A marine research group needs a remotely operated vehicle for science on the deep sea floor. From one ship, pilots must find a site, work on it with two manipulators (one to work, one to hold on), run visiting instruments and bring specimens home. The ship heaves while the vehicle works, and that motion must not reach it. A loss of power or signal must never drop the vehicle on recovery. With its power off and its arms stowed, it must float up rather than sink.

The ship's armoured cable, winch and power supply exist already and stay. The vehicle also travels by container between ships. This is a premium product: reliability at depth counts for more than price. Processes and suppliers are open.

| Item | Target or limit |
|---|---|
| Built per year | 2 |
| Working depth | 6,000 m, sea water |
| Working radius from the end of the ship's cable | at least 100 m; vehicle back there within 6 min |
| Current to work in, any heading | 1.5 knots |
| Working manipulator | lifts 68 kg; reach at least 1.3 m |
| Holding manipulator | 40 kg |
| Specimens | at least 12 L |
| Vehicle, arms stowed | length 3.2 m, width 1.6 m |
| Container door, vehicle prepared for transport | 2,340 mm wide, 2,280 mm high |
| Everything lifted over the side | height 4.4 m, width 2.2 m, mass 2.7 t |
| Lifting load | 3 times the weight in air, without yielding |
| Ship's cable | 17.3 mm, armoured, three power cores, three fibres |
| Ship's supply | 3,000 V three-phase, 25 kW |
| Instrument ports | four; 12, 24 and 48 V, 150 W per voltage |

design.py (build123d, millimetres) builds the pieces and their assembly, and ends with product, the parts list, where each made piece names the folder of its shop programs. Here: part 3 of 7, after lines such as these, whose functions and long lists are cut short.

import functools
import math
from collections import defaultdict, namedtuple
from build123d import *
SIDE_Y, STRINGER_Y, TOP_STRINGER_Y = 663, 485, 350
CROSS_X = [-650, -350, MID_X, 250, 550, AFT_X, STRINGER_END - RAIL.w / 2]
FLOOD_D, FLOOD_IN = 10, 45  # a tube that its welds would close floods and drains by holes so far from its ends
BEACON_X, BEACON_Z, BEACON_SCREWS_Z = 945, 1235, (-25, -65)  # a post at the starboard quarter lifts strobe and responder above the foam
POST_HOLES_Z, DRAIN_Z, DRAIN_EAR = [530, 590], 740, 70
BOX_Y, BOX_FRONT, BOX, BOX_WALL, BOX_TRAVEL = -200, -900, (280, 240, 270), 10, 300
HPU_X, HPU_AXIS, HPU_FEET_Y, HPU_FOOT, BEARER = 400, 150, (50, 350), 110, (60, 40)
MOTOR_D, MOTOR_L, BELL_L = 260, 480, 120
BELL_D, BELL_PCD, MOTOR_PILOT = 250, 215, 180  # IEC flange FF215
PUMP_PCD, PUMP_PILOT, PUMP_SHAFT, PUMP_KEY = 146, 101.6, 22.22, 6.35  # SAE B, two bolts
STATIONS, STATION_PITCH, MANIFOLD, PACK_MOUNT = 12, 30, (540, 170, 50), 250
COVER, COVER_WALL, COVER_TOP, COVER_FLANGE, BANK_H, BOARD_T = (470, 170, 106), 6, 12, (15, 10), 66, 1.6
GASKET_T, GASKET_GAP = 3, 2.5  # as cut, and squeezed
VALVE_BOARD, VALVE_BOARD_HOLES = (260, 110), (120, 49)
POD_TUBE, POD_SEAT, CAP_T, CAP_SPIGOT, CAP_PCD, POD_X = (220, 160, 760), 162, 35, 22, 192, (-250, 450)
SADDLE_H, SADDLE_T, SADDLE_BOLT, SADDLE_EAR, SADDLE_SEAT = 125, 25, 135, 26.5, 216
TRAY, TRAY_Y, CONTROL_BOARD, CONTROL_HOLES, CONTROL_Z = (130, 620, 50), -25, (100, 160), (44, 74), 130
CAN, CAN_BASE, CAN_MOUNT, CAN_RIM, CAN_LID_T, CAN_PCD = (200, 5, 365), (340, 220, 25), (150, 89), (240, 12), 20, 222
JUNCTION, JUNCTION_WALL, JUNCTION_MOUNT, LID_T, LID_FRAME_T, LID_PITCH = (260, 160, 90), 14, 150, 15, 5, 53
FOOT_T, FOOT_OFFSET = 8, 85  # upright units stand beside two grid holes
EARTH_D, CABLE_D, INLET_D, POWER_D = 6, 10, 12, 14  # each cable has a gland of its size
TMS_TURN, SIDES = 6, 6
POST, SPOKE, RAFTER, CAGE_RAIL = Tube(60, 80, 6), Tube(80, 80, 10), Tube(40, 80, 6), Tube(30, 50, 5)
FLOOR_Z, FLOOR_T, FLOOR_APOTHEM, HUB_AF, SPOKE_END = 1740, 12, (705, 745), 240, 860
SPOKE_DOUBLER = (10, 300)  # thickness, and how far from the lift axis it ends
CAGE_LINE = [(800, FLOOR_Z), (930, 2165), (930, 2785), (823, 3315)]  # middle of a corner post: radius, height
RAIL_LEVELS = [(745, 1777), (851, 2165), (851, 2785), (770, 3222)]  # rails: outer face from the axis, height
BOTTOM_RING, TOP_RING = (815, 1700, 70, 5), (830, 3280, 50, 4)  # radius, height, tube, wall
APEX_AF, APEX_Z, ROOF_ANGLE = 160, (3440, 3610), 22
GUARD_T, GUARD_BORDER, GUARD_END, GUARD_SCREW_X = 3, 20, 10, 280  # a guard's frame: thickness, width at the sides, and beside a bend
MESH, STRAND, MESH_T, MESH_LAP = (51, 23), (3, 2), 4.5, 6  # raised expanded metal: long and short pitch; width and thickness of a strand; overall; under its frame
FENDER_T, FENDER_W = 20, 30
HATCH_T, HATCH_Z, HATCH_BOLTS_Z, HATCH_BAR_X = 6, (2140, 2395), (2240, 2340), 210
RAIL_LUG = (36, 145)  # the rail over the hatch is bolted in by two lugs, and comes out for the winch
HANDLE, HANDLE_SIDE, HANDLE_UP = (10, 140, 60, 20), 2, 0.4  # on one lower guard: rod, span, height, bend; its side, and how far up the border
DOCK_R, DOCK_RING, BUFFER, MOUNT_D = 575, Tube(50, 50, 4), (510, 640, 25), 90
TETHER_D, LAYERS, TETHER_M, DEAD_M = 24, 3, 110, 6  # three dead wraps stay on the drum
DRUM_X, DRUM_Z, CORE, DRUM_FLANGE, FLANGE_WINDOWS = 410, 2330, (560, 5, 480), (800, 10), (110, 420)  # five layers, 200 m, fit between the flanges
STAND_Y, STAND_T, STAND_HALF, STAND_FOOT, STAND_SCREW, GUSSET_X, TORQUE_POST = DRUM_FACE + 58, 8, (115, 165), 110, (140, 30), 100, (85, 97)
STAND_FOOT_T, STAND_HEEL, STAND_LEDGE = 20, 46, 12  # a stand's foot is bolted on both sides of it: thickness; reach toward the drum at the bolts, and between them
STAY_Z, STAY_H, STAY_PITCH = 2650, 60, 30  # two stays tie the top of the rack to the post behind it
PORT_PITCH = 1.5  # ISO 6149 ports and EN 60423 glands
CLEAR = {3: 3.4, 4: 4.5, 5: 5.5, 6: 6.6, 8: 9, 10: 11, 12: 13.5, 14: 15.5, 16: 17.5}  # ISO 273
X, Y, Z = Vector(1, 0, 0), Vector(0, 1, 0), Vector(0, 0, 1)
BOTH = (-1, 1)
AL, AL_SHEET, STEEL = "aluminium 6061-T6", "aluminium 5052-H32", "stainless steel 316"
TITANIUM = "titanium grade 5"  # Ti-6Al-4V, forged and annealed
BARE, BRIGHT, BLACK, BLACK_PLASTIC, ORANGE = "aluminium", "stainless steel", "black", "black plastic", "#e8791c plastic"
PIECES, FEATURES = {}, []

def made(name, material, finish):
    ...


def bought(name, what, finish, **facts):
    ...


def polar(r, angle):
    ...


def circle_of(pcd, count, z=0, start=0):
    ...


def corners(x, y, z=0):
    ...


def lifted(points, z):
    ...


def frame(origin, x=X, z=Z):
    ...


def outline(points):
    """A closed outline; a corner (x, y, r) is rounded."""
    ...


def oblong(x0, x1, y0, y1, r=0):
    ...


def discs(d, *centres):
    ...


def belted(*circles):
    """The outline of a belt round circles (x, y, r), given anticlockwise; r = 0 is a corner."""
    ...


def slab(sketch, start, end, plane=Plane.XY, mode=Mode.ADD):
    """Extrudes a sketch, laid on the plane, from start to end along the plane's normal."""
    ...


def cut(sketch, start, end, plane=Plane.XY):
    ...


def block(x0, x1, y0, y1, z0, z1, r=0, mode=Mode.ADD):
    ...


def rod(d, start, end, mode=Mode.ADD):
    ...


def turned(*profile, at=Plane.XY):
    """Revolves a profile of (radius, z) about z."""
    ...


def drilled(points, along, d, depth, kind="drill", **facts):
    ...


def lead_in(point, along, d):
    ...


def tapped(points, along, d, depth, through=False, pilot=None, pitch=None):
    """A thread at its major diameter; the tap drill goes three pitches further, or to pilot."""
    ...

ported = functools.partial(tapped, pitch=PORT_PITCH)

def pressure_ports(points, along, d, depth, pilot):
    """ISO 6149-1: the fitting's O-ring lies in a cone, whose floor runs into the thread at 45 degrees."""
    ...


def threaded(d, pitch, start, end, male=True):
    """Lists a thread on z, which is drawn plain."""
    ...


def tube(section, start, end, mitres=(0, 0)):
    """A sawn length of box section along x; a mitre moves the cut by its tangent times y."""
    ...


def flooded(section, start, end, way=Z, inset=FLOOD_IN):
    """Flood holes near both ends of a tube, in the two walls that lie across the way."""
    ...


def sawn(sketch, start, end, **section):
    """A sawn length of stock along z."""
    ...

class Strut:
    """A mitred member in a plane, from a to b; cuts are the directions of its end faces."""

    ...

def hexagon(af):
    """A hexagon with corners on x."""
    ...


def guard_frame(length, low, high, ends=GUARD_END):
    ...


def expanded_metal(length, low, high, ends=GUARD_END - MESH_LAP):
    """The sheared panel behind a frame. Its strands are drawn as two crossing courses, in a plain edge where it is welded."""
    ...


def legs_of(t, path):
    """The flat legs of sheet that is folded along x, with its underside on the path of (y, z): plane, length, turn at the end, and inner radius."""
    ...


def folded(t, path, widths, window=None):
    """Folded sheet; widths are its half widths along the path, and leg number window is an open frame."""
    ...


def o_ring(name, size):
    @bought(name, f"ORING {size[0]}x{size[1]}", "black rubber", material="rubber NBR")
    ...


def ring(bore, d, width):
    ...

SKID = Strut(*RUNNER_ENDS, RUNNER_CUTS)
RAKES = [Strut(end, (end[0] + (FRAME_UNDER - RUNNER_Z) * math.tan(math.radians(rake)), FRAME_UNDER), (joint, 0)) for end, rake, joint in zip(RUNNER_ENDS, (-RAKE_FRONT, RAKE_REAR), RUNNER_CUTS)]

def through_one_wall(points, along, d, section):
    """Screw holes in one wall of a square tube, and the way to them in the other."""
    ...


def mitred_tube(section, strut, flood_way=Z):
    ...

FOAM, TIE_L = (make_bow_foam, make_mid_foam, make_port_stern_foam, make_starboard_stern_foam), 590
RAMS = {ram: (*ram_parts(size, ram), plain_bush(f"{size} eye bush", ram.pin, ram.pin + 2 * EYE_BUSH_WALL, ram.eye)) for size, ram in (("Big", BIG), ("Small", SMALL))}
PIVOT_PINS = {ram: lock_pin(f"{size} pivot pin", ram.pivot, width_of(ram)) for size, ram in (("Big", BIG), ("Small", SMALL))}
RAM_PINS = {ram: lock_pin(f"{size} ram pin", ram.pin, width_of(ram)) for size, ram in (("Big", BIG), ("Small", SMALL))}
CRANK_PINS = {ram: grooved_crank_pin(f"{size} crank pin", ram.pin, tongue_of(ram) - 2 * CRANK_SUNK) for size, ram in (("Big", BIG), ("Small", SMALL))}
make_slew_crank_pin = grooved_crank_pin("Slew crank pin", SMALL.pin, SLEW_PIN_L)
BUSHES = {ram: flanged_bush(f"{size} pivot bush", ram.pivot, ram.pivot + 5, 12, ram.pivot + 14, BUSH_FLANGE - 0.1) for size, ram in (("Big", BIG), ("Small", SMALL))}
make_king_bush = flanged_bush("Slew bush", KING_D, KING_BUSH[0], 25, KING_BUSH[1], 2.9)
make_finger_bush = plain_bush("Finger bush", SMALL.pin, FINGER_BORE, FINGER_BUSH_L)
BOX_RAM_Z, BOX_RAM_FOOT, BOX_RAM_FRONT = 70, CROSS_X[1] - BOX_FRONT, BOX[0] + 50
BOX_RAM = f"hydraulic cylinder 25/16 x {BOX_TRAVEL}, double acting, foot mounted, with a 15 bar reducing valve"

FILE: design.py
@bought("Box ram rod", BOX_RAM, "chrome", grams=650)
def make_box_ram_rod():
    piston = BOX_RAM_FRONT + BOX_TRAVEL + 20.5
    with BuildPart() as part:
        turned((0, BOX[0]), (16, BOX[0]), (16, BOX[0] + 5), (8, BOX[0] + 12), (8, piston), (12.45, piston), (12.45, piston + 20), (0, piston + 20), at=Plane((0, 0, BOX_RAM_Z), x_dir=Y, z_dir=X))
        tapped([(BOX[0], 0, BOX_RAM_Z)], X, 10, 18)
    return part.part


# ================================================================ power unit: z runs along its shaft, from the motor's flange to the pump; -y is down

HPU_MOTOR = "oil-filled three-phase motor 18.6 kW, 3000 V, 1750 rpm, on feet, with flange FF215 and an earth terminal"
HPU_PUMP = "pressure-compensated axial piston pump 28 cc, 47 L/min at 193 bar, with relief valve, SAE B flange and 1 1/4 inch suction elbow"
HPU_FLANGE_Y = HPU_FEET_Y[0] - 80
MOTOR_FEET = [(s * HPU_FOOT, HPU_FLANGE_Y - y) for s in BOTH for y in HPU_FEET_Y]
BELL_SCREWS, PUMP_SCREWS = circle_of(BELL_PCD, 4, start=45), circle_of(PUMP_PCD, 2)
BELL_WAIST, BELL_FLAT, BELL_PORTS_Z = (76, 88), 85, (40, 68)  # it is full of compensated oil: a nipple and a bleed plug stand on its flat
BELL_RINGS, FACE_GROOVE = ((187, 3), (108, 3)), (4, 2.3)  # O-rings toward motor and pump; their grooves' width and depth

make_motor_seal, make_pump_seal = o_ring("Motor seal", BELL_RINGS[0]), o_ring("Pump seal", BELL_RINGS[1])


@made("Motor bearer", AL, BARE)
def make_motor_bearer():
    w, h = BEARER
    half = (CROSS_X[4] - CROSS_X[3]) / 2
    with BuildPart() as part:
        sawn(oblong(-w / 2, w / 2, -h / 2, h / 2), -half - 30, half + 30, type="rect", w=w, h=h)
        drilled([(0, h / 2, s * half) for s in BOTH], -Y, CLEAR[8], h)
        tapped([(0, h / 2, s * HPU_FOOT) for s in BOTH], -Y, 12, 18)
    return part.part


@bought("Pump motor", HPU_MOTOR, "black paint", grams=82000)
def make_pump_motor():
    r, end = MOTOR_D / 2 - 30, -MOTOR_L
    with BuildPart() as motor:
        turned((21.05, 4), (MOTOR_PILOT / 2 - 0.02, 4), (MOTOR_PILOT / 2 - 0.02, 0), (MOTOR_D / 2, 0), (MOTOR_D / 2, -24), (r, -24), (r, end + 30), (r + 14, end + 30), (r + 14, end + 10), (r - 20, end), (0, end), (0, end + 20), (21.05, end + 20), (21.05, end + 70), (55.5, end + 70), (55.5, -70), (21.05, -70))
        for y in HPU_FEET_Y:
            slab(outline([(-HPU_FOOT - 20, -HPU_AXIS), (HPU_FOOT + 20, -HPU_AXIS), (HPU_FOOT + 20, 16 - HPU_AXIS), (80, 16 - HPU_AXIS), (66, -70), (-66, -70), (-80, 16 - HPU_AXIS), (-HPU_FOOT - 20, 16 - HPU_AXIS)]), HPU_FLANGE_Y - y - 25, HPU_FLANGE_Y - y + 25)
        block(-50, 50, r - 20, r + 50, -290, -170, 10)
        drilled([(x, -HPU_AXIS, z) for x, z in MOTOR_FEET], Y, CLEAR[12], 16)
        tapped(BELL_SCREWS, -Z, 12, 17)
    return motor.part


def keyed(d, key, start, end):
    slab(discs(d) + oblong(0, d / 2 + key * 0.4, -key / 2, key / 2), start, end)


@bought("Pump motor rotor", HPU_MOTOR, BRIGHT, grams=26000)
def make_pump_motor_rotor():
    end = -MOTOR_L
    with BuildPart() as rotor:
        turned((0, end + 20.1), (21, end + 20.1), (21, end + 71), (55, end + 71), (55, -71), (21, -71), (21, 10), (0, 10))
        keyed(32.02, 10, 10, 58)
    return rotor.part


@made("Bell housing", AL, BLACK)
def make_bell_housing():
    r, (bore, waist), recess, pilot = BELL_D / 2, BELL_WAIST, MOTOR_PILOT / 2 + 0.02, PUMP_PILOT / 2
    with BuildPart() as bell:
        turned((bore, 5), (recess, 5), (recess, 0), (r, 0), (r, 16), (waist, 16), (waist, BELL_L), (pilot + 0.7, BELL_L), (pilot, BELL_L - 1), (pilot, BELL_L - 32), (bore, BELL_L - 42))
        block(-waist, waist, BELL_FLAT, waist, BELL_PORTS_Z[0] - 18, BELL_PORTS_Z[1] + 16, mode=Mode.SUBTRACT)
        for size, z in zip(BELL_RINGS, (0, BELL_L - FACE_GROOVE[1])):
            cut(discs(sum(size) + FACE_GROOVE[0]) - discs(sum(size) - FACE_GROOVE[0]), z, z + FACE_GROOVE[1])
        for d, z in zip((16, 12), BELL_PORTS_Z):
            ported([(0, BELL_FLAT, z)], -Y, d, BELL_FLAT - bore + 1, through=True)
        drilled(lifted(BELL_SCREWS, 16), -Z, CLEAR[12], 16)
        tapped(lifted(PUMP_SCREWS, BELL_L), -Z, 12, 22)
    return bell.part


@bought("Coupling", f"stainless flexible jaw coupling size 38, bores 32 and {PUMP_SHAFT}, with keyways and set screws", BRIGHT, material=STEEL, grams=1700)
def make_coupling():
    with BuildPart() as coupling:
        turned((0, 10), (33, 10), (33, 42), (40, 42), (40, 76), (33, 76), (33, 104), (0, 104))
        cut(discs(32) + oblong(0, 20.1, -5.02, 5.02), 10, 60)
        cut(discs(PUMP_SHAFT + 0.02) + oblong(0, 13.8, -3.2, 3.2), 68, 104)
    return coupling.part


PUMP_PORTS = [(100, 0, BELL_L + 120), (-160, 0, BELL_L + 70)]  # pressure; and suction, on an elbow that points to the motor
SUCTION_D, SUCTION_BOSS = 42, (135, -50, 190)  # a hose of 32 bore, 1 m/s; its boss on the reservoir: radius, angle, height


@bought("Pump", HPU_PUMP, "black paint", grams=17000)
def make_pump():
    z, level, elbow = BELL_L, PUMP_PORTS[0][2], PUMP_PORTS[1][0]
    with BuildPart() as pump:
        turned((15.05, z - 9), (PUMP_PILOT / 2 - 0.03, z - 9), (PUMP_PILOT / 2 - 0.03, z), (50, z), (50, z + 30), (15.05, z + 30))
        slab(belted((-PUMP_PCD / 2, 0, 15), (0, -1, 60), (PUMP_PCD / 2, 0, 15), (0, 1, 60)) - discs(30.1), z, z + 14)
        block(-52, 52, -70, 70, z + 30, z + 90, 24)
        block(-76, 76, -76, 76, z + 90, z + 190, 22)
        block(-24, 24, 70, 112, z + 150, z + 215, 6)
        rod(36, (0, 0, level), PUMP_PORTS[0])
        rod(SUCTION_D + 8, (0, 0, level), (elbow - SUCTION_D / 2 - 4, 0, level))
        rod(SUCTION_D + 4, (elbow, 0, level), PUMP_PORTS[1])
        cut(discs(30.1), z, z + 110)
        cut(discs(14.3, *PUMP_SCREWS), z, z + 14)
    return pump.part


@bought("Pump shaft", HPU_PUMP, BRIGHT, grams=750)
def make_pump_shaft():
    with BuildPart() as shaft:
        keyed(PUMP_SHAFT, PUMP_KEY, 70, 104)
        rod(30, (0, 0, 104), (0, 0, BELL_L + 109.9))
    return shaft.part


@bought("Reservoir", "compensated oil reservoir 12 L, spring-loaded to 0.5 bar, filled, with level sensor, suction boss and drain ports", "black paint", grams=32000)
def make_reservoir():
    with BuildPart() as tank:
        slab(belted((-150, 0, 20), (0, -1, 108), (150, 0, 20), (0, 1, 108)), 0, FOOT_T)
        turned((0, FOOT_T), (108, FOOT_T), (108, 40), (102, 40), (102, 290), (110, 290), (110, 320), (102, 320), (102, 520), (80, 545), (0, 545))
        rod(SUCTION_D + 4, (0, 0, SUCTION_BOSS[2]), (*polar(*SUCTION_BOSS[:2]), SUCTION_BOSS[2]))
        cut(discs(CLEAR[8], (-150, 0), (150, 0)), 0, FOOT_T)
    return tank.part


FOOT_SCREWS = [(0, s * 50, FOOT_T) for s in BOTH]


def upright(name, what, finish, grams, *profile):
    """A bought unit that stands beside two holes of the grid."""

    @bought(name, what, finish, grams=grams)
    def make_unit():
        with BuildPart() as unit:
            slab(belted((0, 50, 14), (0, -50, 14), (FOOT_OFFSET, 0, profile[0][0] + 2)), 0, FOOT_T)
            turned((0, FOOT_T), (profile[0][0], FOOT_T), *profile, (0, profile[-1][1]), at=Plane((FOOT_OFFSET, 0, 0)))
            cut(discs(CLEAR[8], *FOOT_SCREWS), 0, FOOT_T)
        return unit.part

    make_unit.top = profile[-1][1]
    return make_unit


make_compensator = upright("Compensator", "pressure compensator 1.5 L, spring-loaded rolling diaphragm, 0.5 bar", "#27323c paint", 4200, (56, 30), (50, 30), (50, 170), (56, 170), (56, 196), (50, 196), (50, 330), (36, 350), (10, 350), (10, 370))
make_filter = upright("Filter", "hydraulic filter 10 micron, 210 bar, 60 L/min", "#202428 paint", 6500, (30, 16), (42, 40), (42, 270), (52, 270), (52, 340), (14, 340), (14, 360))
make_ctd = upright("CTD", "conductivity, temperature and depth probe 24 V, 6000 m", "#cfd2d0 plastic", 2400, (32, 260), (22, 270), (22, 340), (8, 340), (8, 360))
RESPONDER = ("acoustic responder with battery, 24 V, 6000 m", "black paint", 3400, (35, 290), (28, 300), (28, 340), (16, 352))
make_responder = upright("Responder", *RESPONDER)
make_dvl = upright("Doppler log", "Doppler velocity log 1 MHz, 24 V, 6000 m", "black paint", 6800, (72, 100), (50, 120))
make_gyro = upright("Gyrocompass", "fibre-optic gyrocompass with roll and pitch, 24 V 18 W, 6000 m", "#3a3d42 paint", 15000, (72, 30), (68, 30), (68, 280), (72, 280), (72, 310), (12, 310), (12, 330))
make_altimeter = upright("Altimeter", "altimeter 200 kHz with compass, 24 V, 6000 m", "black paint", 2600, (38, 130), (44, 135), (44, 160))


STARTER = (62, 280)  # radius, height
STARTER_PORTS = dict(zip(("line", "load", "control"), [(FOOT_OFFSET + x, y, STARTER[1] + 24) for x, y, _ in circle_of(68, 3, start=60)]))


@bought("Starter", "motor starter in a one-atmosphere case, 6000 m: fuses, three-pole vacuum contactor 3.6 kV 20 A with 24 V coil, overload and earth-fault relay on RS-485", "black paint", grams=10000)
def make_starter():
    r, h = STARTER
    with BuildPart() as starter:
        slab(belted((0, 50, 14), (0, -50, 14), (FOOT_OFFSET, 0, r + 2)), 0, FOOT_T)
        turned((0, FOOT_T), (r, FOOT_T), (r, 34), (r - 4, 34), (r - 4, h - 26), (r, h - 26), (r, h), (0, h), at=Plane((FOOT_OFFSET, 0, 0)))
        for x, y, top in STARTER_PORTS.values():
            slab(Pos(x, y) * hexagon(24), h, top)
        cut(discs(CLEAR[8], *FOOT_SCREWS), 0, FOOT_T)
    return starter.part


def beacon(name, what, finish, grams, *profile):
    """A bought unit whose tang is screwed to the side of a post; x points away from the post."""

    @bought(name, f"{what}, on a tang", finish, grams=grams)
    def make_unit():
        r = profile[0][0]
        with BuildPart() as unit:
            block(0, FOOT_T, -12, 12, BEACON_SCREWS_Z[1] - 15, 20)
            turned((0, 0), (r, 0), *profile, (0, profile[-1][1]), at=Plane((r + 1, 0, 0)))
            drilled([(0, 0, z) for z in BEACON_SCREWS_Z], X, CLEAR[8], FOOT_T)
        return unit.part

    return make_unit


make_vehicle_responder = beacon("Vehicle responder", *RESPONDER)
make_strobe = beacon("Strobe", "xenon recovery strobe with battery, 6000 m", "#9aa0a6 paint", 900, (22, 250), (16, 255), (16, 290), (8, 298))

DRAIN_BLOCK, DRAIN_INLETS = (30, 25), [(22 * k - 44, 0, 37) for k in range(5)]  # width and height; x is up
DRAIN_OUTLET = (-DRAIN_EAR - 25, 0, DRAIN_BLOCK[1] / 2)


@bought("Drain manifold", "line manifold, five inlets M12 x 1.5 and an outlet M16 x 1.5, with flare adapters and caps", BLACK, grams=520)
def make_drain_manifold():
    (w, h), end = DRAIN_BLOCK, DRAIN_EAR + 10
    with BuildPart() as manifold:
        block(-end, end, -w / 2, w / 2, 0, h, 3)
        for x, y, top in DRAIN_INLETS:
            slab(Pos(x, y) * Rot(0, 0, 30) * hexagon(17), h, top)
        rod(20, (5 - end, 0, h / 2), DRAIN_OUTLET)
        cut(discs(CLEAR[6], *[(s * DRAIN_EAR, 0) for s in BOTH]), 0, h)
    return manifold.part


TRIM_H = 60


@bought("Trim weight", "lead trim block 7 kg in a polyurethane jacket", "dark grey paint", grams=7000)
def make_trim_weight():
    with BuildPart() as weight:
        block(-58, 58, -68, 68, 0, TRIM_H, 8)
        cut(discs(CLEAR[8], *FOOT_SCREWS), 0, TRIM_H)
    return weight.part


@bought("Anode", "zinc anode 150 x 50 x 25", "zinc", material="zinc", grams=1250)
def make_anode():
    with BuildPart() as anode:
        block(-25, 25, -75, 75, 0, 25, 16)
        cut(discs(CLEAR[8], *FOOT_SCREWS), 0, 25)
    return anode.part


POST_SCREWS = [(0, (z - sum(POST_HOLES_Z) / 2), 0) for z in POST_HOLES_Z]


VALVE_INLET, VALVE_OUTLETS = (42, 0, 25), ((-82, 0, 25), (-56, -30, 25))


@bought("Shut-off valve", "ball valve 3/4 inch, 210 bar, with lever, and a tee on its outlet", "#d8b428 paint", grams=1150)
def make_shut_off_valve():
    with BuildPart() as valve:
        block(-20, 20, -40, 40, 0, 6, 4)
        block(-20, 20, -20, 20, 6, 44, 4)
        rod(26, VALVE_OUTLETS[0], VALVE_INLET)
        rod(22, (VALVE_OUTLETS[1][0], 0, 25), VALVE_OUTLETS[1])
        block(-12, 12, 8, 20, 44, 140, 3)
        cut(discs(CLEAR[6], *POST_SCREWS), 0, 6)
    return valve.part


FILL_PORTS, FILL_T = [(-50, 50 * k - 125, 0) for k in range(6)], 12


@made("Fill panel", STEEL, BRIGHT)
def make_fill_panel():
    with BuildPart() as panel:
        block(-76, 22, -155, 155, 0, FILL_T, 10)
        cut(discs(CLEAR[6], *POST_SCREWS), 0, FILL_T)
        ported(lifted(FILL_PORTS, FILL_T), -Z, 12, FILL_T, through=True)
    return panel.part


def screwed_fitting(name, what, finish, d, depth, af, profile, bore, grams):
    """A fitting on a male thread of diameter d, whose nose follows the profile of (radius, z). Its O-ring lies in the face of its hexagon, or, to ISO 6149, in the port's cone."""

    @bought(name, what, finish, grams=grams)
    def make_fitting():
        with BuildPart() as fitting:
            turned((0, -depth), (d / 2, -depth), (d / 2, 1), (profile[0][0], 1), *profile, (0, profile[-1][1]))
            slab(hexagon(af), 0, 7)
            if bore:
                cut(discs(bore), -depth, profile[-1][1])
            threaded(d, PORT_PITCH, 0, -depth)
        return fitting.part

    make_fitting.top = profile[-1][1]
    return make_fitting


PLUG_NOSE, GLAND_NOSE, BIG_GLAND_NOSE = [(10, 14), (13, 14), (13, 44), (8, 60)], [(12, 26), (10, 30)], [(19, 34), (16, 40)]
make_quick_coupling = screwed_fitting("Quick coupling", "quick-release oil coupling, M12 x 1.5, with cap", BRIGHT, 12, 20, 22, [(10, 22), (7, 24), (7, 36)], 0, 70)
make_hose_adapter = screwed_fitting("Hose adapter", "37 degree flare adapter, M12 x 1.5 ISO 6149, 6 bore", BRIGHT, 12, 12, 17, [(7, 18), (5, 21)], 6, 28)
make_main_adapter = screwed_fitting("Main adapter", "37 degree flare adapter, M22 x 1.5 ISO 6149, 12 bore", BRIGHT, 22, 12, 27, [(10.5, 22), (8, 26)], 12, 80)
make_port_plug = screwed_fitting("Port plug", "port plug M22 x 1.5 ISO 6149, with O-ring", BRIGHT, 22, 12, 27, [(8, 7)], 0, 65)
make_work_plug = screwed_fitting("Work port plug", "port plug M12 x 1.5 ISO 6149, with O-ring", BRIGHT, 12, 12, 17, [(6, 7)], 0, 20)
make_bleed_plug = screwed_fitting("Bleed plug", "bleed screw M12 x 1.5 with face seal", BRIGHT, 12, 12, 17, [(4, 12), (3, 14)], 0, 22)
make_vent_plug = screwed_fitting("Vent plug", "vacuum test and vent plug M12 x 1.5, titanium, with two O-rings, 6000 m", "titanium", 12, 12, 19, [(7, 12), (6, 13)], 0, 20)
make_connector = screwed_fitting("Connector", "wet-mate bulkhead connector M16 x 1.5 with its keyed plug, 8 pins, 6000 m", "black rubber", 16, 12, 22, PLUG_NOSE, 0, 90)
make_sensor_connector = screwed_fitting("Sensor connector", "wet-mate bulkhead connector M16 x 1.5, 12 pins, 6000 m, its keyed plug moulded to a splitter for eight leads", "black rubber", 16, 12, 22, [*PLUG_NOSE[:2], (13, 34), (16, 40), (16, 60)], 0, 130)
make_fibre_penetrator = screwed_fitting("Fibre penetrator", "optical bulkhead connector M16 x 1.5 with its keyed plug, three single-mode fibres, 6000 m", "titanium", 16, 12, 22, PLUG_NOSE, 0, 110)
make_oil_nipple = screwed_fitting("Oil nipple", "hose nipple M16 x 1.5, 6 bore", BRIGHT, 16, 12, 22, [(7, 26), (5, 30)], 6, 40)
make_earth_gland, make_gland, make_power_gland = (screwed_fitting(name, f"oil-tight gland M20 x 1.5, sealing on {d} mm", BLACK_PLASTIC, 20, 12, 27, GLAND_NOSE, d, 25) for name, d in (("Earth gland", EARTH_D), ("Hose gland", CABLE_D), ("Power gland", POWER_D)))
make_science_port = screwed_fitting("Science port", "wet-mate bulkhead connector M20 x 1.5, 12 pins, with dummy plug: 12, 24 and 48 V, 150 W, serial and Ethernet", "black rubber", 20, 12, 27, [(12, 14), (14, 14), (14, 40), (10, 46)], 0, 120)
make_tether_gland = screwed_fitting("Tether gland", f"oil-tight gland M32 x 1.5, sealing on {TETHER_D} mm", BRIGHT, 32, 12, 41, BIG_GLAND_NOSE, TETHER_D, 210)
make_cable_gland = screwed_fitting("Cable gland", f"oil-tight gland M32 x 1.5, sealing on {INLET_D} mm", BRIGHT, 32, 12, 41, BIG_GLAND_NOSE, INLET_D, 260)


# ================================================================ valve pack: twelve stations in oil under a cover

STATIONS_X = [(k - (STATIONS - 1) / 2) * STATION_PITCH for k in range(STATIONS)]
GALLERY_Y, PORT_Z, WORK_Y = 18, 24, 40
COVER_SCREWS = [(x, s * (COVER[1] / 2 - 7.5), 0) for x in range(-180, 181, 120) for s in BOTH]
BANK_SCREWS, BANK_BOLTS = corners(190, 36), [(x, s * 36, 0) for x in (-120, 0, 120) for s in BOTH]
BOARD_SCREWS = [(x * VALVE_BOARD_HOLES[0], s * VALVE_BOARD_HOLES[1], 0) for x in (-1, 0, 1) for s in BOTH]
COVER_PLUGS = [(x, 0, COVER[2]) for x in (-190, -150, 190)]  # oil, transducers, supply and bus
COVER_BLEED = (150, -57, COVER[2])  # it is at the top whether the pack lies flat or, in the TMS, on its side
# The keyed sockets on the valve board
VALVE_SUPPLY, VALVE_BUS = (-106.5, -36), (-20, -41)
COIL_SOCKETS, TRANSDUCER_SOCKETS = [(19 * (k - (STATIONS - 1) / 2), 37) for k in range(STATIONS)], [(14.5 + 13 * k, -39) for k in range(8)]


@made("Manifold", AL, BLACK)
def make_manifold():
    x, y, h = MANIFOLD[0] / 2, MANIFOLD[1] / 2, MANIFOLD[2]
    with BuildPart() as manifold:
        block(-x, x, -y, y, 0, h, 8)
        for s in BOTH:
            pressure_ports([(s * x, g * GALLERY_Y, PORT_Z) for g in BOTH], X * -s, 22, 16, x + 1)  # pressure and return galleries
            pressure_ports([(k, s * y, PORT_Z) for k in STATIONS_X], Y * -s, 12, 14, y - WORK_Y + 3)  # work ports
            drilled([(k, s * side, h) for k in STATIONS_X for side in (GALLERY_Y, WORK_Y)], -Z, 5, h - PORT_Z)
        drilled([(s * PACK_MOUNT, 0, h) for s in BOTH], -Z, CLEAR[8], h)
        tapped(lifted(COVER_SCREWS + BANK_SCREWS, h), -Z, 6, 12)
        tapped(lifted(BANK_BOLTS, h), -Z, 8, 14)
    return manifold.part


def valve_bank():
    with BuildPart() as bank:
        block(-198, 198, -46, 46, 0, 8, 4)
        for x in STATIONS_X:
            block(x - 14.5, x + 14.5, -46, 46, 8, BANK_H - 12)
            for z in (20, BANK_H - 25):
                rod(18, (x, -56, z), (x, 56, z))
        for x, y, _ in BOARD_SCREWS:
            block(x - 5, x + 5, y - 5, y + 5, 8, BANK_H, 2)
        cut(discs(CLEAR[6], *BANK_SCREWS), 0, 8)
        cut(discs(CLEAR[8], *BANK_BOLTS), 0, BANK_H - 12)
        tapped(lifted(BOARD_SCREWS, BANK_H), -Z, 4, 8)
    return bank.part


VALVE_BANK = "bank of 12 proportional 4/3 valves NG3, 24 V 0.8 A, with O-rings at its ports"


@bought("Valve bank", f"{VALVE_BANK}, on relief and pilot check blocks", "#9a9da2 paint", grams=9500)
def make_valve_bank():
    return valve_bank()


@bought("TMS valve bank", f"{VALVE_BANK}: the three for the latches have no checks, and open both ports to tank in their middles; the others stand on relief and pilot check blocks", "#9a9da2 paint", grams=9200)
def make_tms_valve_bank():
    return valve_bank()


def bare_board(size, holes, d):
    with BuildPart() as board:
        block(-size[0] / 2, size[0] / 2, -size[1] / 2, size[1] / 2, 0, BOARD_T)
        cut(discs(d, *holes), 0, BOARD_T)
    return board.part


@made("Valve board", "FR4", "green plastic")
def make_valve_board():
    return bare_board(VALVE_BOARD, BOARD_SCREWS, 4.3)


def cover_plan(inset):
    x, y = COVER[0] / 2 - inset, COVER[1] / 2 - inset
    return oblong(-x, x, -y, y, max(32 - inset, 11) if inset else 8)


@made("Pack gasket", "rubber NBR", "black rubber")
def make_pack_gasket():
    with BuildPart() as gasket:
        slab(cover_plan(0) - cover_plan(COVER_FLANGE[0] + COVER_WALL) - discs(CLEAR[6], *COVER_SCREWS), 0, GASKET_T)
    return gasket.part


@made("Pack cover", AL, BLACK)
def make_pack_cover():
    with BuildPart() as cover:
        slab(cover_plan(0), 0, COVER_FLANGE[1])
        slab(cover_plan(COVER_FLANGE[0]), COVER_FLANGE[1], COVER[2])
        cut(cover_plan(COVER_FLANGE[0] + COVER_WALL), 0, COVER[2] - COVER_TOP)
        drilled(COVER_SCREWS, Z, CLEAR[6], COVER_FLANGE[1])
        ported(COVER_PLUGS, -Z, 16, COVER_TOP, through=True)
        ported([COVER_BLEED], -Z, 12, COVER_TOP, through=True)
    return cover.part


# ================================================================ one-atmosphere housing, for 61 MPa: z along the tube, from the face of the connector cap

CAP_SCREWS, SIDE_PLUGS = circle_of(CAP_PCD, 4, start=45), [(s * 64, 0, -CAP_T) for s in BOTH]
CAP_PLUGS = [(x, s * y, -CAP_T) for s in BOTH for x, y in ((-48, 37), (-16, 37), (0, 65), (16, 37), (48, 37))] + SIDE_PLUGS
SADDLE_Z = [POD_TUBE[2] / 2 + s * TOP_STRINGER_Y for s in BOTH]
TRAY_SCREWS, CAP_EARTH = [(s * 45, 8, 0) for s in BOTH], (42, 58, CAP_SPIGOT)
O_RING, O_RINGS_Z, CAP_JACKS, JACK_THREAD = (155, 4), (6.5, 15.5), circle_of(CAP_PCD, 2), 16  # two M8 screws jack a cap out
MODULES = {"converter": (330, 110, 180, 46), "multiplexer": (530, 100, 150, 30)}  # place along the tray, width, length, height
CONTROL_SCREWS = [(x, TRAY_Y, CAP_SPIGOT + CONTROL_Z + z) for x, z, _ in corners(*CONTROL_HOLES)]
# The keyed sockets on the control board
CONTROL_SOCKETS = {"supply": (-35.5, -58), "TOP": (-26, -32), "BUS": (0, -32), "leak probe": (32, -32), **{name: (14 * k - 35, 58) for k, name in enumerate(("lamp 1", "lamp 2", "lamp 3", "lamp 4", "spare 1", "spare 2"))}}


@made("Housing tube", TITANIUM, "black paint")
def make_housing_tube():
    r, bore, length, seat, deep = POD_TUBE[0] / 2, POD_TUBE[1] / 2, POD_TUBE[2], POD_SEAT / 2, CAP_SPIGOT + 3
    grooves = [(radius, z + s * (SADDLE_T / 2 + 0.2)) for z in SADDLE_Z for radius, s in ((r, -1), (SADDLE_SEAT / 2, -1), (SADDLE_SEAT / 2, 1), (r, 1))]
    with BuildPart() as part:
        turned((seat + 1, 0), (r, 0), *grooves, (r, length), (seat + 1, length), (seat, length - 3), (seat, length - deep), (bore, length - deep - 1), (bore, deep + 1), (seat, deep), (seat, 3))
        tapped(CAP_SCREWS, Z, 6, 14)
        tapped(lifted(CAP_SCREWS, length), -Z, 6, 14)
    return part.part


def end_cap():
    r, spigot, groove = POD_TUBE[0] / 2, POD_SEAT / 2 - 0.04, O_RING[0] / 2 + 0.3
    grooves = [(radius, z + s * 2.7) for z in O_RINGS_Z for radius, s in ((spigot, -1), (groove, -1), (groove, 1), (spigot, 1))]
    turned((0, -CAP_T), (r - 2, -CAP_T), (r, 2 - CAP_T), (r, 0), (spigot, 0), *grooves, (spigot, CAP_SPIGOT - 1), (spigot - 1, CAP_SPIGOT), (0, CAP_SPIGOT))
    drilled(lifted(CAP_SCREWS, -CAP_T), Z, CLEAR[6], CAP_T)
    drilled(lifted(CAP_JACKS, -CAP_T), Z, CLEAR[8], CAP_T - JACK_THREAD)
    tapped(CAP_JACKS, -Z, 8, JACK_THREAD, through=True)


@made("Blank cap", TITANIUM, "black paint")
def make_blank_cap():
    with BuildPart() as cap:
        end_cap()
        ported([(0, 0, -CAP_T)], Z, 12, 16, pilot=CAP_T + CAP_SPIGOT)
    return cap.part


@made("Connector cap", TITANIUM, "black paint")
def make_connector_cap():
    with BuildPart() as cap:
        end_cap()
        ported(CAP_PLUGS, Z, 16, 16, pilot=CAP_T + CAP_SPIGOT)
        tapped(lifted(TRAY_SCREWS, CAP_SPIGOT) + [CAP_EARTH], -Z, 5, 10)
    return cap.part


make_cap_seal = o_ring("Cap seal", O_RING)
TRAY_END = CAP_SPIGOT + TRAY[1]


def module_screws(name):
    at, _, length, _ = MODULES[name]
    return [(0, TRAY_Y - 2, CAP_SPIGOT + at + s * (length / 2 - 20)) for s in BOTH]


@made("Chassis tray", AL_SHEET, BARE)
def make_chassis_tray():
    with BuildPart() as tray:
        folded(2, [(TRAY_Y + TRAY[2], TRAY_END), (TRAY_Y - 2, TRAY_END), (TRAY_Y - 2, CAP_SPIGOT), (TRAY_Y + TRAY[2], CAP_SPIGOT)], [TRAY[0] / 2] * 4)
        drilled(lifted(TRAY_SCREWS, CAP_SPIGOT) + lifted(TRAY_SCREWS, TRAY_END - 2), Z, CLEAR[5], 2)
        drilled(module_screws("converter") + module_screws("multiplexer"), Y, CLEAR[5], 2)
        drilled(CONTROL_SCREWS, -Y, 4.2, 2)
        cut(discs(20, *SIDE_PLUGS), CAP_SPIGOT, CAP_SPIGOT + 2)
    return tray.part


@made("Chassis bulkhead", "acetal (POM)", "white plastic")
def make_chassis_bulkhead():
    with BuildPart() as bulkhead:
        slab(discs(POD_TUBE[1] - 1) - oblong(-38, 38, 32, 56, 10) - oblong(-34, 34, -60, -36, 10), 0, 10)
        tapped(TRAY_SCREWS, Z, 5, 10, through=True)
    return bulkhead.part


@bought("Standoff", "STANDOFF M3x8", "zinc steel")
def make_standoff():
    return ring(3, 4.2, 8)


@made("Control board", "FR4", "green plastic")
def make_control_board():
    return bare_board(CONTROL_BOARD, corners(*CONTROL_HOLES), 3.2)


def module(name):
    at, width, length, height = MODULES[name]
    with BuildPart() as unit:
        block(-width / 2, width / 2, TRAY_Y, TRAY_Y + height, CAP_SPIGOT + at - length / 2, CAP_SPIGOT + at + length / 2, 3)
        for k in range(-4, 5):
            block(11 * k - 3, 11 * k + 3, TRAY_Y + height - 8, TRAY_Y + height, 0, TRAY_END, mode=Mode.SUBTRACT)
        tapped([Vector(p) + Y * 2 for p in module_screws(name)], Y, 5, 10)
    return unit.part


@bought("Converter", "power supply 230 V to 12, 24 and 48 V, 1200 W, with fused input, limited outputs and a fan that stirs the air against the wall of the housing", "#2c4fa0 paint", grams=1400)
def make_converter():
    return module("converter")


@bought("Multiplexer", "fibre multiplexer 24 V 12 W: HD video, gigabit Ethernet, RS-232 and RS-485", "black paint", grams=450)
def make_multiplexer():
    return module("multiplexer")


def saddle(height, crown):
    half, r = SADDLE_BOLT + 16, SADDLE_SEAT / 2
    with BuildPart() as part:
        slab(oblong(-half, half, 0.5, height) + (discs(2 * crown) & oblong(-half, half, 1, half)) if crown else oblong(-half, half, 0.5, height), -SADDLE_T / 2, SADDLE_T / 2)
        cut(discs(2 * r), -SADDLE_T, SADDLE_T)
        drilled([(s * SADDLE_BOLT, height, 0) for s in BOTH], -Y, CLEAR[8], height - 0.5)
    return part.part


@made("Saddle", "acetal (POM)", BLACK_PLASTIC)
def make_saddle():
    return saddle(SADDLE_H, 0)


@made("Saddle cap", "acetal (POM)", BLACK_PLASTIC)
def make_saddle_cap():
    return saddle(SADDLE_EAR, SADDLE_H + 2)


# ================================================================ oil-filled transformer can and junction box

CAN_TOP, WINDING_H = CAN_BASE[2] + CAN[2], 104
CAN_SCREWS, CAN_GLANDS, CAN_EARTH, WINDING_FOOT = circle_of(CAN_PCD, 6), [(s * 45, 0, 0) for s in BOTH], (0, 88, CAN_BASE[2]), 28
CAN_OIL, CAN_BLEED, CAN_FACE = (0, 45, 0), (0, -45, 0), CAN_TOP + CAN_RIM[1] + GASKET_GAP + CAN_LID_T


@made("Can base", AL, BLACK)
def make_can_base():
    with BuildPart() as base:
        block(-CAN_BASE[0] / 2, CAN_BASE[0] / 2, -CAN_BASE[1] / 2, CAN_BASE[1] / 2, 0, CAN_BASE[2], 20)
        drilled(corners(*CAN_MOUNT, CAN_BASE[2]), -Z, CLEAR[8], CAN_BASE[2])
        tapped([(0, 0, CAN_BASE[2])], -Z, 12, 14, pilot=19)
        tapped([CAN_EARTH], -Z, 5, 10)
    return base.part


@made("Can tube", AL, BLACK)
def make_can_tube():
    with BuildPart() as part:
        sawn(discs(CAN[0]) - discs(CAN[0] - 2 * CAN[1]), CAN_BASE[2], CAN_TOP, type="tube", d=CAN[0], wall=CAN[1])
    return part.part


@made("Can rim", AL, BLACK)
def make_can_rim():
    with BuildPart() as rim:
        slab(discs(CAN_RIM[0]) - discs(CAN[0] - 2 * CAN[1]), 0, CAN_RIM[1])
        tapped(lifted(CAN_SCREWS, CAN_RIM[1]), -Z, 6, CAN_RIM[1], through=True)
    return rim.part


@made("Can gasket", "rubber NBR", "black rubber")
def make_can_gasket():
    with BuildPart() as gasket:
        slab(discs(CAN_RIM[0]) - discs(CAN[0] - 2 * CAN[1]) - discs(CLEAR[6], *CAN_SCREWS), 0, GASKET_T)
    return gasket.part


@made("Can lid", AL, BLACK)
def make_can_lid():
    with BuildPart() as lid:
        slab(discs(CAN_RIM[0]), 0, CAN_LID_T)
        drilled(lifted(CAN_SCREWS, CAN_LID_T), -Z, CLEAR[6], CAN_LID_T)
        for d, points in ((20, CAN_GLANDS), (16, [CAN_OIL]), (12, [CAN_BLEED])):
            ported(lifted(points, CAN_LID_T), -Z, d, CAN_LID_T, through=True)
    return lid.part


@bought("Transformer", "three-phase toroidal transformer 3000 V to 230 V, 3 kVA, fused, for oil", "copper", grams=36000)
def make_transformer():
    r, h = CAN[0] / 2 - 14, WINDING_H
    with BuildPart() as core:
        for k in range(3):
            turned((7, k * h), (r, k * h, 22), (r, (k + 1) * h, 22), (7, (k + 1) * h))
        cut(discs(40), WINDING_FOOT, 3 * h)
    return core.part


JUNCTION_SCREWS = [(k * LID_PITCH, s * (JUNCTION[1] - JUNCTION_WALL) / 2, 0) for k in range(-2, 3) for s in BOTH] + corners((JUNCTION[0] - JUNCTION_WALL) / 2, LID_PITCH / 2)
JUNCTION_GLANDS = [(x, JUNCTION[1] / 2, 42) for x in (-90, -50, 50, 90)]
JUNCTION_INLET, JUNCTION_OIL, JUNCTION_EARTH = (0, JUNCTION[1] / 2, 42), (JUNCTION[0] / 2, -40, 55), (-70, -45, 16)
JUNCTION_DATA, JUNCTION_BLEED = (-JUNCTION[0] / 2, 40, 42), (LID_PITCH / 2, 59, 0)  # the bleed plug in the lid is at the top whether the box lies flat or hangs on the rack


def junction_plan(inset):
    x, y = JUNCTION[0] / 2 - inset, JUNCTION[1] / 2 - inset
    return oblong(-x, x, -y, y, 12)


@made("Junction box", AL, BLACK)
def make_junction_box():
    h = JUNCTION[2]
    with BuildPart() as box:
        slab(junction_plan(0), 0, h)
        block(-JUNCTION_MOUNT - 16, JUNCTION_MOUNT + 16, -JUNCTION[1] / 2, JUNCTION[1] / 2, 0, FOOT_T, 12)
        cut(junction_plan(JUNCTION_WALL), 16, h)
        drilled([(s * JUNCTION_MOUNT, 0, 0) for s in BOTH], Z, CLEAR[8], FOOT_T)
        tapped(lifted(JUNCTION_SCREWS, h), -Z, 6, 14)
        tapped([(s * 90, 0, 16) for s in BOTH] + [JUNCTION_EARTH], -Z, 5, 8)
        ported([JUNCTION_OIL], -X, 16, JUNCTION_WALL, through=True)
        ported([JUNCTION_DATA], X, 20, JUNCTION_WALL, through=True)
        ported(JUNCTION_GLANDS, -Y, 20, JUNCTION_WALL, through=True)
        ported([JUNCTION_INLET], -Y, 32, JUNCTION_WALL, through=True)
    return box.part


@made("Junction gasket", "rubber NBR", "black rubber")
def make_junction_gasket():
    with BuildPart() as gasket:
        slab(junction_plan(0) - junction_plan(JUNCTION_WALL) - discs(CLEAR[6], *JUNCTION_SCREWS), 0, GASKET_T)
    return gasket.part


@made("Junction lid", "acrylic", "clear")
def make_junction_lid():
    with BuildPart() as lid:
        slab(junction_plan(0), 0, LID_T)
        drilled(lifted(JUNCTION_SCREWS, LID_T), -Z, CLEAR[6], LID_T)
        ported(lifted([JUNCTION_BLEED], LID_T), -Z, 12, LID_T, through=True)
    return lid.part


@made("Lid frame", AL_SHEET, BLACK)
def make_lid_frame():
    """It spreads the pull of the screws over the acrylic."""
    with BuildPart() as part:
        slab(junction_plan(0) - junction_plan(JUNCTION_WALL + 4) - discs(CLEAR[6], *JUNCTION_SCREWS) - discs(26, JUNCTION_BLEED), 0, LID_FRAME_T)
    return part.part


@bought("Terminal block", "high-voltage terminal block, 8 ways and earth, 3.6 kV 20 A, with fibre splice tray", "#d9d2bd plastic", grams=350)
def make_terminal_block():
    with BuildPart() as terminals:
        block(-100, 100, -22, 22, 0, 6, 3)
        for k in range(8):
            block(20 * k - 79, 20 * k - 61, -22, 22, 6, 42)
        cut(discs(CLEAR[5], (-90, 0), (90, 0)), 0, 6)
    return terminals.part


@bought("Science hub", "pressure-tolerant payload hub for oil: five-port Ethernet switch, four-port serial server, and four fused, switched outlets each of 12, 24 and 48 V", "#2c4fa0 plastic", grams=520)
def make_science_hub():
    with BuildPart() as hub:
        block(-100, 100, -22, 22, 0, 6, 3)
        block(-79, 79, -22, 22, 6, 42, 3)
        cut(discs(CLEAR[5], (-90, 0), (90, 0)), 0, 6)
    return hub.part


# ================================================================ TMS cage: 6061, TIG welded, and flooding like the frame. A corner lies on +x; a side faces +y

COS, TAN = math.cos(math.pi / SIDES), math.tan(math.pi / SIDES)
FLOOR_TOP = FLOOR_Z + FLOOR_T
CAGE_WAYS = [math.degrees(math.atan2(b[1] - a[1], b[0] - a[0])) for a, b in zip(CAGE_LINE, CAGE_LINE[1:])]
CAGE_CUTS = [0, *((a + b) / 2 + 90 for a, b in zip(CAGE_WAYS, CAGE_WAYS[1:])), 0]
POSTS = [Strut(CAGE_LINE[k], CAGE_LINE[k + 1], CAGE_CUTS[k : k + 2]) for k in range(3)]


def post_face(k, z, side):
    """The radius of the outer (1) or inner (-1) face of post k at height z."""
    (r, low), way = CAGE_LINE[k], math.radians(CAGE_WAYS[k])
    return r + (z - low) / math.tan(way) + side * POST.w / 2 / math.sin(way)


RAFTER_FOOT = (post_face(2, CAGE_LINE[3][1] - 24, -1), CAGE_LINE[3][1] - 24)
RAFTER_LINE = Strut((APEX_AF / 2, RAFTER_FOOT[1] + (RAFTER_FOOT[0] - APEX_AF / 2) * math.tan(math.radians(ROOF_ANGLE))), RAFTER_FOOT, (90, CAGE_WAYS[2]))


def between_posts(apothem):
    """Half the clear width of a side, that far from the axis."""
    return apothem * TAN - POST.h / 2 / COS


def hex_boss(af, low, high):
    """Hexagon bar with a flat toward each corner of the cage."""
    slab(Rot(0, 0, 30) * hexagon(af), low, high)


@made("Latch hub", AL, BARE)
def make_latch_hub():
    with BuildPart() as hub:
        hex_boss(HUB_AF, FLOOR_Z - SPOKE.h, FLOOR_Z)
        drilled([(0, 0, FLOOR_Z)], -Z, CONE_LINER + 0.4, SPOKE.h, "pocket")
        drilled(lifted(CONE_SCREWS, FLOOR_Z), -Z, CLEAR[8], SPOKE.h)
    return hub.part


CONE_LINER, CONE_SCREWS = 184, circle_of(216, 3, start=48)


@made("Spoke", AL, BARE)
def make_spoke():
    with BuildPart() as spoke:
        tube(SPOKE, HUB_AF / 2, SPOKE_END)
        through_one_wall([(DOCK_R, 0, -SPOKE.h / 2)], Z, 12, SPOKE)
    return spoke.part


@made("Spoke doubler", AL, BARE)
def make_spoke_doubler():
    """One is welded to each side of a spoke's root, and to the hub."""
    t, end = SPOKE_DOUBLER
    with BuildPart() as doubler:
        sawn(oblong(-t / 2, t / 2, -SPOKE.h / 2, SPOKE.h / 2), HUB_AF / 2, end, type="rect", w=t, h=SPOKE.h)
    return doubler.part


@made("Lower post", AL, BARE)
def make_lower_post():
    return mitred_tube(POST, POSTS[0], Y)

@made("Middle post", AL, BARE)
def make_middle_post():
    with BuildPart() as post:
        POSTS[1].build(POST)
        for s in BOTH:
            tapped([(z - CAGE_LINE[1][1], HATCH_BOLT_IN, s * POST.h / 2) for z in HATCH_BOLTS_Z], Z * -s, 6, POST.wall, through=True)
            tapped([(z - CAGE_LINE[1][1], HATCH_BOLT_IN, s * POST.h / 2) for z in STAY_BOLTS_Z], Z * -s, 8, POST.wall, through=True)
    return post.part


HATCH_BOLT_IN, STAY_BOLTS_Z = 10, [STAY_Z + s * STAY_PITCH / 2 for s in BOTH]


@made("Upper post", AL, BARE)
def make_upper_post():
    return mitred_tube(POST, POSTS[2], None)


@made("Rafter", AL, BARE)
def make_rafter():
    return mitred_tube(RAFTER, RAFTER_LINE)


@made("Fender", AL, BARE)
def make_fender():
    out, low, knee = CAGE_LINE[1][0] + POST.w / 2, FLOOR_Z - SPOKE.h, CAGE_LINE[1][1] - 20
    meet = knee - (FENDER_W - out + post_face(0, knee, 1)) * math.tan(math.radians(CAGE_WAYS[0]))
    with BuildPart() as fender:
        slab(outline([(SPOKE_END, low), (out, low + 36, 14), (out, knee), (post_face(0, knee, 1), knee), (out - FENDER_W, meet), (out - FENDER_W, FLOOR_Z, 12), (SPOKE_END, FLOOR_Z)]), -FENDER_T / 2, FENDER_T / 2)
    return fender.part


def ring_arc(radius, z, d, wall):
    """A sixth of a ring, from one corner's side face to the next, with a straight at each end."""
    straight, start = 10, SPOKE.w / 2
    bend = radius - (start + straight) / TAN
    centre = Vector(radius - bend, start + straight, z)
    FEATURES.append(dict(kind="bend", d=d, wall=wall, start=(radius, start, z), heading=(0, 1, 0), toward=(-1, 0, 0), lines=[f"FEED {straight:g}", f"BEND {360 // SIDES} R {bend:.1f}", f"FEED {straight:g}"]))
    with BuildLine() as path:
        first = Line((radius, start, z), centre + (bend, 0))
        arc = ThreePointArc(first @ 1, centre + polar(bend, 30), centre + polar(bend, 60))
        Line(arc @ 1, arc @ 1 + polar(straight, 150))
    sweep(Plane((radius, start, z), z_dir=Y) * (discs(d) - discs(d - 2 * wall)), path.wire())
    for s in BOTH:
        drilled([centre + polar(bend, angle) + Z * s * d / 2 for angle in (8, 52)], Z * -s, FLOOD_D, wall + 2)


@made("Bottom ring arc", "aluminium 6061-T4", BARE)
def make_bottom_ring_arc():
    with BuildPart() as arc:
        ring_arc(*BOTTOM_RING)
    return arc.part


@made("Top ring arc", "aluminium 6061-T4", BARE)
def make_top_ring_arc():
    with BuildPart() as arc:
        ring_arc(*TOP_RING)
    return arc.part


LIP = CAGE_RAIL.h / 2
LIP_SCREW = LIP / 2 - 1


def cage_rail(level, rows):
    half = between_posts(RAIL_LEVELS[level][0] - CAGE_RAIL.w / 2)
    with BuildPart() as rail:
        tube(CAGE_RAIL, -half, half, (-30, 30))
        flooded(CAGE_RAIL, -half, half)
        tapped([(s * GUARD_SCREW_X, CAGE_RAIL.w / 2, row * LIP_SCREW) for s in BOTH for row in rows], -Y, 5, CAGE_RAIL.wall, through=True)
    return rail.part


@made("Bottom cage rail", AL, BARE)
def make_bottom_cage_rail():
    return cage_rail(0, [1])


@made("Middle cage rail", AL, BARE)
def make_middle_cage_rail():
    return cage_rail(1, BOTH)


@made("Top cage rail", AL, BARE)
def make_top_cage_rail():
    return cage_rail(3, [-1])


def guard_screws(low, high):
    """low, high: the outer face and middle height of the rails under and over a guard."""
    return [(s * GUARD_SCREW_X, a, z + row * LIP_SCREW) for (a, z), row in ((low, 1), (high, -1)) for s in BOTH]


@made("Rail lug", AL, BARE)
def make_rail_lug():
    """y is the height, from the underside of the rail."""
    w, h = RAIL_LUG
    with BuildPart() as lug:
        slab(outline([(-w / 2, -h, 8), (w / 2, -h, 8), (w / 2, 0), (-w / 2, 0)]) - discs(CLEAR[8], *LUG_BOLTS), 0, STAND_T)
    return lug.part


LUG_TOP = RAIL_LEVELS[2][1] - LIP
LUG_BOLTS = [(0, z - LUG_TOP, STAND_T) for z in STAY_BOLTS_Z]


def guard_line(low, high):
    """The path and the half widths of a leaning guard, which has a lip on each rail."""
    (a0, z0), (a1, z1) = low, high
    return [(a1, z1 - 1), (a1, z1 - LIP - 1), (a0, z0 + LIP + 1), (a0, z0 + 1)], [between_posts(a) - 2 for a in (a1, a1, a0, a0)]


def guard(low, high):
    with BuildPart() as part:
        folded(GUARD_T, *guard_line(low, high), window=1)
        drilled(guard_screws(low, high), Y, CLEAR[5], GUARD_T)
    return part.part


def leaning_field(low, high):
    """The seat of a leaning guard's mesh, and the sizes of its frame."""
    path, widths = guard_line(low, high)
    plane, length, *_ = legs_of(GUARD_T, path)[1]
    return plane.location, (length, *widths[1:3])


def upright_field(low, high):
    return high[1] - low[1] - 2, between_posts(low[0]) - 2, between_posts(high[0]) - 2


def flat_guard(low, high, bar=None):
    length, *widths = upright_field(low, high)
    with BuildPart() as part:
        slab(guard_frame(length, *widths, LIP - 1), 0, GUARD_T)
        if bar:
            block(bar - GUARD_BORDER / 2, bar + GUARD_BORDER / 2, 0, length, 0, GUARD_T)
        cut(discs(CLEAR[5], *[(x, z - low[1] - 1) for x, _, z in guard_screws(low, high)]), 0, GUARD_T)
    return part.part


def mesh_panel(name):
    return bought(name, f"raised expanded aluminium sheet, mesh {MESH[0]} x {MESH[1]}, strand {STRAND[0]} x {STRAND[1]}, sheared to size for the {name.lower()}", BARE, material=AL_SHEET)


HATCH_LEVEL = (RAIL_LEVELS[1][0], HATCH_Z[1] - LIP)
(LOWER_SEAT, LOWER_FIELD), (UPPER_SEAT, UPPER_FIELD) = leaning_field(*RAIL_LEVELS[:2]), leaning_field(*RAIL_LEVELS[2:])


@made("Lower guard", AL_SHEET, BARE)
def make_lower_guard():
    return guard(*RAIL_LEVELS[:2])


@made("Guard handle", "aluminium 6061-T4", BARE)
def make_guard_handle():
    d, span, high, r = HANDLE
    leg = [f"FEED {high - r}"]
    with BuildPart() as handle:
        FEATURES.append(dict(kind="bend", d=d, start=(-span / 2, 0, 0), heading=(0, 0, 1), toward=(1, 0, 0), lines=[*leg, f"BEND 90 R {r}", f"FEED {span - 2 * r}", f"BEND 90 R {r}", *leg]))
        with BuildLine() as path:
            FilletPolyline((-span / 2, 0, 0), (-span / 2, 0, high), (span / 2, 0, high), (span / 2, 0, 0), radius=r)
        sweep(discs(d, (-span / 2, 0)), path.wire())
    return handle.part


def handle_seat():
    """On the middle of a lower guard's border."""
    low, high = (Vector(GUARD_BORDER / 2 + 2 - between_posts(a), a, z + s * (LIP + 1)) for (a, z), s in zip(RAIL_LEVELS, (1, -1)))
    normal = (high - low).cross(X).normalized()
    return frame(low + (high - low) * HANDLE_UP + normal * GUARD_T, high - low, normal)


@made("Middle guard", AL_SHEET, BARE)
def make_middle_guard():
    return flat_guard(*RAIL_LEVELS[1:3])


@made("Hatch guard", AL_SHEET, BARE)
def make_hatch_guard():
    return flat_guard(HATCH_LEVEL, RAIL_LEVELS[2], HATCH_BAR_X)


@made("Upper guard", AL_SHEET, BARE)
def make_upper_guard():
    return guard(*RAIL_LEVELS[2:])


ROOF_RUN = (150, 700)  # from the axis, along the middle of a side
ROOF_SLOPE = math.atan(math.tan(math.radians(ROOF_ANGLE)) / COS)
ROOF_Z = RAFTER_FOOT[1] + 6 + (RAFTER_FOOT[0] * COS + RAFTER.h / 4 - ROOF_RUN[1]) * math.tan(ROOF_SLOPE)
ROOF_FIELD = ((ROOF_RUN[1] - ROOF_RUN[0]) / math.cos(ROOF_SLOPE), between_posts(ROOF_RUN[1]) - 0.02, between_posts(ROOF_RUN[0]) - 0.02)


@made("Roof guard", AL_SHEET, BARE)
def make_roof_guard():
    with BuildPart() as part:
        slab(guard_frame(*ROOF_FIELD, GUARD_BORDER), 0, GUARD_T)
    return part.part


@mesh_panel("Lower mesh")
def make_lower_mesh():
    return expanded_metal(*LOWER_FIELD)


@mesh_panel("Middle mesh")
def make_middle_mesh():
    return expanded_metal(*upright_field(*RAIL_LEVELS[1:3]), LIP)


@mesh_panel("Hatch mesh")
def make_hatch_mesh():
    return expanded_metal(*upright_field(HATCH_LEVEL, RAIL_LEVELS[2]), LIP)


@mesh_panel("Upper mesh")
def make_upper_mesh():
    return expanded_metal(*UPPER_FIELD)


@mesh_panel("Roof mesh")
def make_roof_mesh():
    return expanded_metal(*ROOF_FIELD, GUARD_BORDER - MESH_LAP)


@made("Hatch plate", AL_SHEET, BARE)
def make_hatch_plate():
    a, (low, high), z = RAIL_LEVELS[1][0], HATCH_Z, sum(HATCH_Z) / 2
    half, tab = between_posts(a), 64
    with BuildPart() as plate:
        folded(HATCH_T, [(tab / 2 - half, tab * COS), (-half, 0), (half, 0), (half - tab / 2, tab * COS)], [(high - low) / 2] * 4)
        for s in BOTH:
            inward = Vector(0, -s * COS, -0.5)
            deep = (a - CAGE_LINE[1][0] * COS - POST.h / 4) / COS + HATCH_BOLT_IN
            drilled([(bolt - z, s * (half - deep / 2), deep * COS) for bolt in HATCH_BOLTS_Z], inward, 7, HATCH_T)
        tapped([(level - z, s * GUARD_SCREW_X, 0) for level in (RAIL_LEVELS[1][1] - LIP_SCREW, HATCH_LEVEL[1] + LIP_SCREW) for s in BOTH], Z, 5, HATCH_T, through=True)
        cut(discs(40, *[(2290 - z, y) for y in HATCH_HOLES]) + belted(*[(2200 - z, y, 13) for y in HATCH_SLOT]), 0, HATCH_T)
    return plate.part


HATCH_HOLES, HATCH_SLOT = (45, 185), (-40, 360)


@made("Apex boss", AL, BARE)
def make_apex_boss():
    with BuildPart() as boss:
        FEATURES.append(dict(kind="saw", section=dict(type="hex", af=APEX_AF), axis="Z", start=APEX_Z[0], end=APEX_Z[1], mitres=(0, 0)))
        slab(hexagon(APEX_AF), *APEX_Z)
        drilled([(0, 0, APEX_Z[1])], -Z, EYE_PILOT[0], EYE_PILOT[1] + 10)
        drilled([(0, -APEX_AF / 2, APEX_Z[1] - EYE_PILOT[1] - 4)], Y, 8, APEX_AF / 2 - 6)  # it drains the pilot's seat
        tapped(lifted(seated(Rot(0, 0, BOOT_WAY - 30), EYE_BOLTS), APEX_Z[1]), -Z, 12, 32)
    return boss.part


# The ship's cable is potted in a socket, which is pinned to the eye on the lift axis. It lies on its side while the crane's sling holds the eye, and stands upright at sea.
BOOT_WAY, EYE_PILOT, EYE_COLLAR, EYE_W, EYE_T, EYE_H = 90, (25, 20), (150, 20), 90, 30, 150
EYE_BOLTS = [(*polar(60, s * angle), EYE_COLLAR[1]) for s in BOTH for angle in (50, 90, 130)]  # six M12 beside the socket's swing: 140 MPa each at 3 g
SOCKET_PIN, SLING_HOLE, SLING_D = (25, 50), (44, 104), 32  # diameter and height
SOCKET_CHEEK, SOCKET_BASKET, SOCKET_NOSE, SOCKET_OUTLET, BOOT_END, UMBILICAL_D = 14, (108, 200), 44, (121, 42, 0), 290, 17.3
SOCKET_W = EYE_T + 1 + 2 * SOCKET_CHEEK


@made("Lifting eye", STEEL, BRIGHT)
def make_lifting_eye():
    (d, length), (collar, t), r = EYE_PILOT, EYE_COLLAR, EYE_W / 2
    pilot, rim = d / 2 - 0.05, collar / 2
    with BuildPart() as eye:
        turned((0, -length), (pilot - 1, -length), (pilot, 1 - length), (pilot, 0), (rim, 0), (rim, t - 1), (rim - 1, t), (r, t), (r, EYE_H - 30), (r / 2, EYE_H), (0, EYE_H))
        for s in BOTH:
            cut(oblong(-r, r, t, EYE_H), s * EYE_T / 2, s * r, Plane.XZ)
        drilled([(0, EYE_T / 2, SOCKET_PIN[1])], -Y, SOCKET_PIN[0], EYE_T, "ream")
        drilled([(0, EYE_T / 2, SLING_HOLE[1])], -Y, SLING_HOLE[0], EYE_T, "pocket")
        for s in BOTH:
            lead_in((0, s * EYE_T / 2, SLING_HOLE[1]), Y * -s, SLING_HOLE[0])
        drilled(EYE_BOLTS, -Z, CLEAR[12], t)
    return eye.part


@bought("Armour socket", f"open spelter socket for {UMBILICAL_D} mm armoured cable, 200 kN, with a side outlet for the cores", "black paint", material=STEEL, grams=3200)
def make_armour_socket():
    """x runs from the pin along the cable."""
    r, (start, end) = SOCKET_PIN[1] - EYE_COLLAR[1] - 0.1, SOCKET_BASKET
    with BuildPart() as socket:
        slab(belted((0, 0, r), (start + 25, -r, 0), (start + 25, r, 0)), -SOCKET_W / 2, SOCKET_W / 2, Plane.XZ)
        turned((0, start), (r - 1, start), (r - 1, start + 30), (SOCKET_NOSE / 2, end - 25), (SOCKET_NOSE / 2, end), (0, end), at=Plane((0, 0, 0), x_dir=Y, z_dir=X))
        rod(INLET_D + 6, (SOCKET_OUTLET[0], 0, 0), SOCKET_OUTLET)
        block(-r, start, -EYE_T / 2 - 0.5, EYE_T / 2 + 0.5, -r, r, mode=Mode.SUBTRACT)
        drilled([(0, SOCKET_W / 2, 0)], -Y, SOCKET_PIN[0] + 0.1, SOCKET_W)
    return socket.part


@made("Socket pin", TITANIUM, "titanium")
def make_socket_pin():
    r, end = SOCKET_PIN[0] / 2 - 0.03, SOCKET_W + 0.4
    with BuildPart() as pin:
        turned((0, -6), (15, -6), (16, -5), (16, 0), (r, 0), (r, end - 1), (r - 1, end), (0, end))
        tapped([(0, 0, end)], -Z, 10, 20)
    return pin.part


@bought("Umbilical boot", f"bend restrictor for {UMBILICAL_D} mm armoured cable", "black rubber", material="rubber", grams=300)
def make_umbilical_boot():
    nose, end, bore = SOCKET_NOSE / 2 - 0.5, SOCKET_BASKET[1], UMBILICAL_D / 2 + 0.1  # it is stretched over the socket's nose
    with BuildPart() as boot:
        turned((nose, end - 25), (nose + 8, end - 25), (nose + 8, end + 10), (bore + 4, BOOT_END), (bore, BOOT_END), (bore, end), (nose, end), at=Plane((0, 0, 0), x_dir=Y, z_dir=X))
    return boot.part


def seated(place, points):
    return [tuple((place * Pos(*p)).position) for p in points]


STAND_SEATS = [Pos(DRUM_X, 0, FLOOR_TOP) * Rot(0, 0, turn) for turn in (180, 0)]
STAND_SCREWS = [(x, STAND_Y + STAND_T / 2 + y, STAND_FOOT_T) for x, y, _ in corners(*STAND_SCREW)]
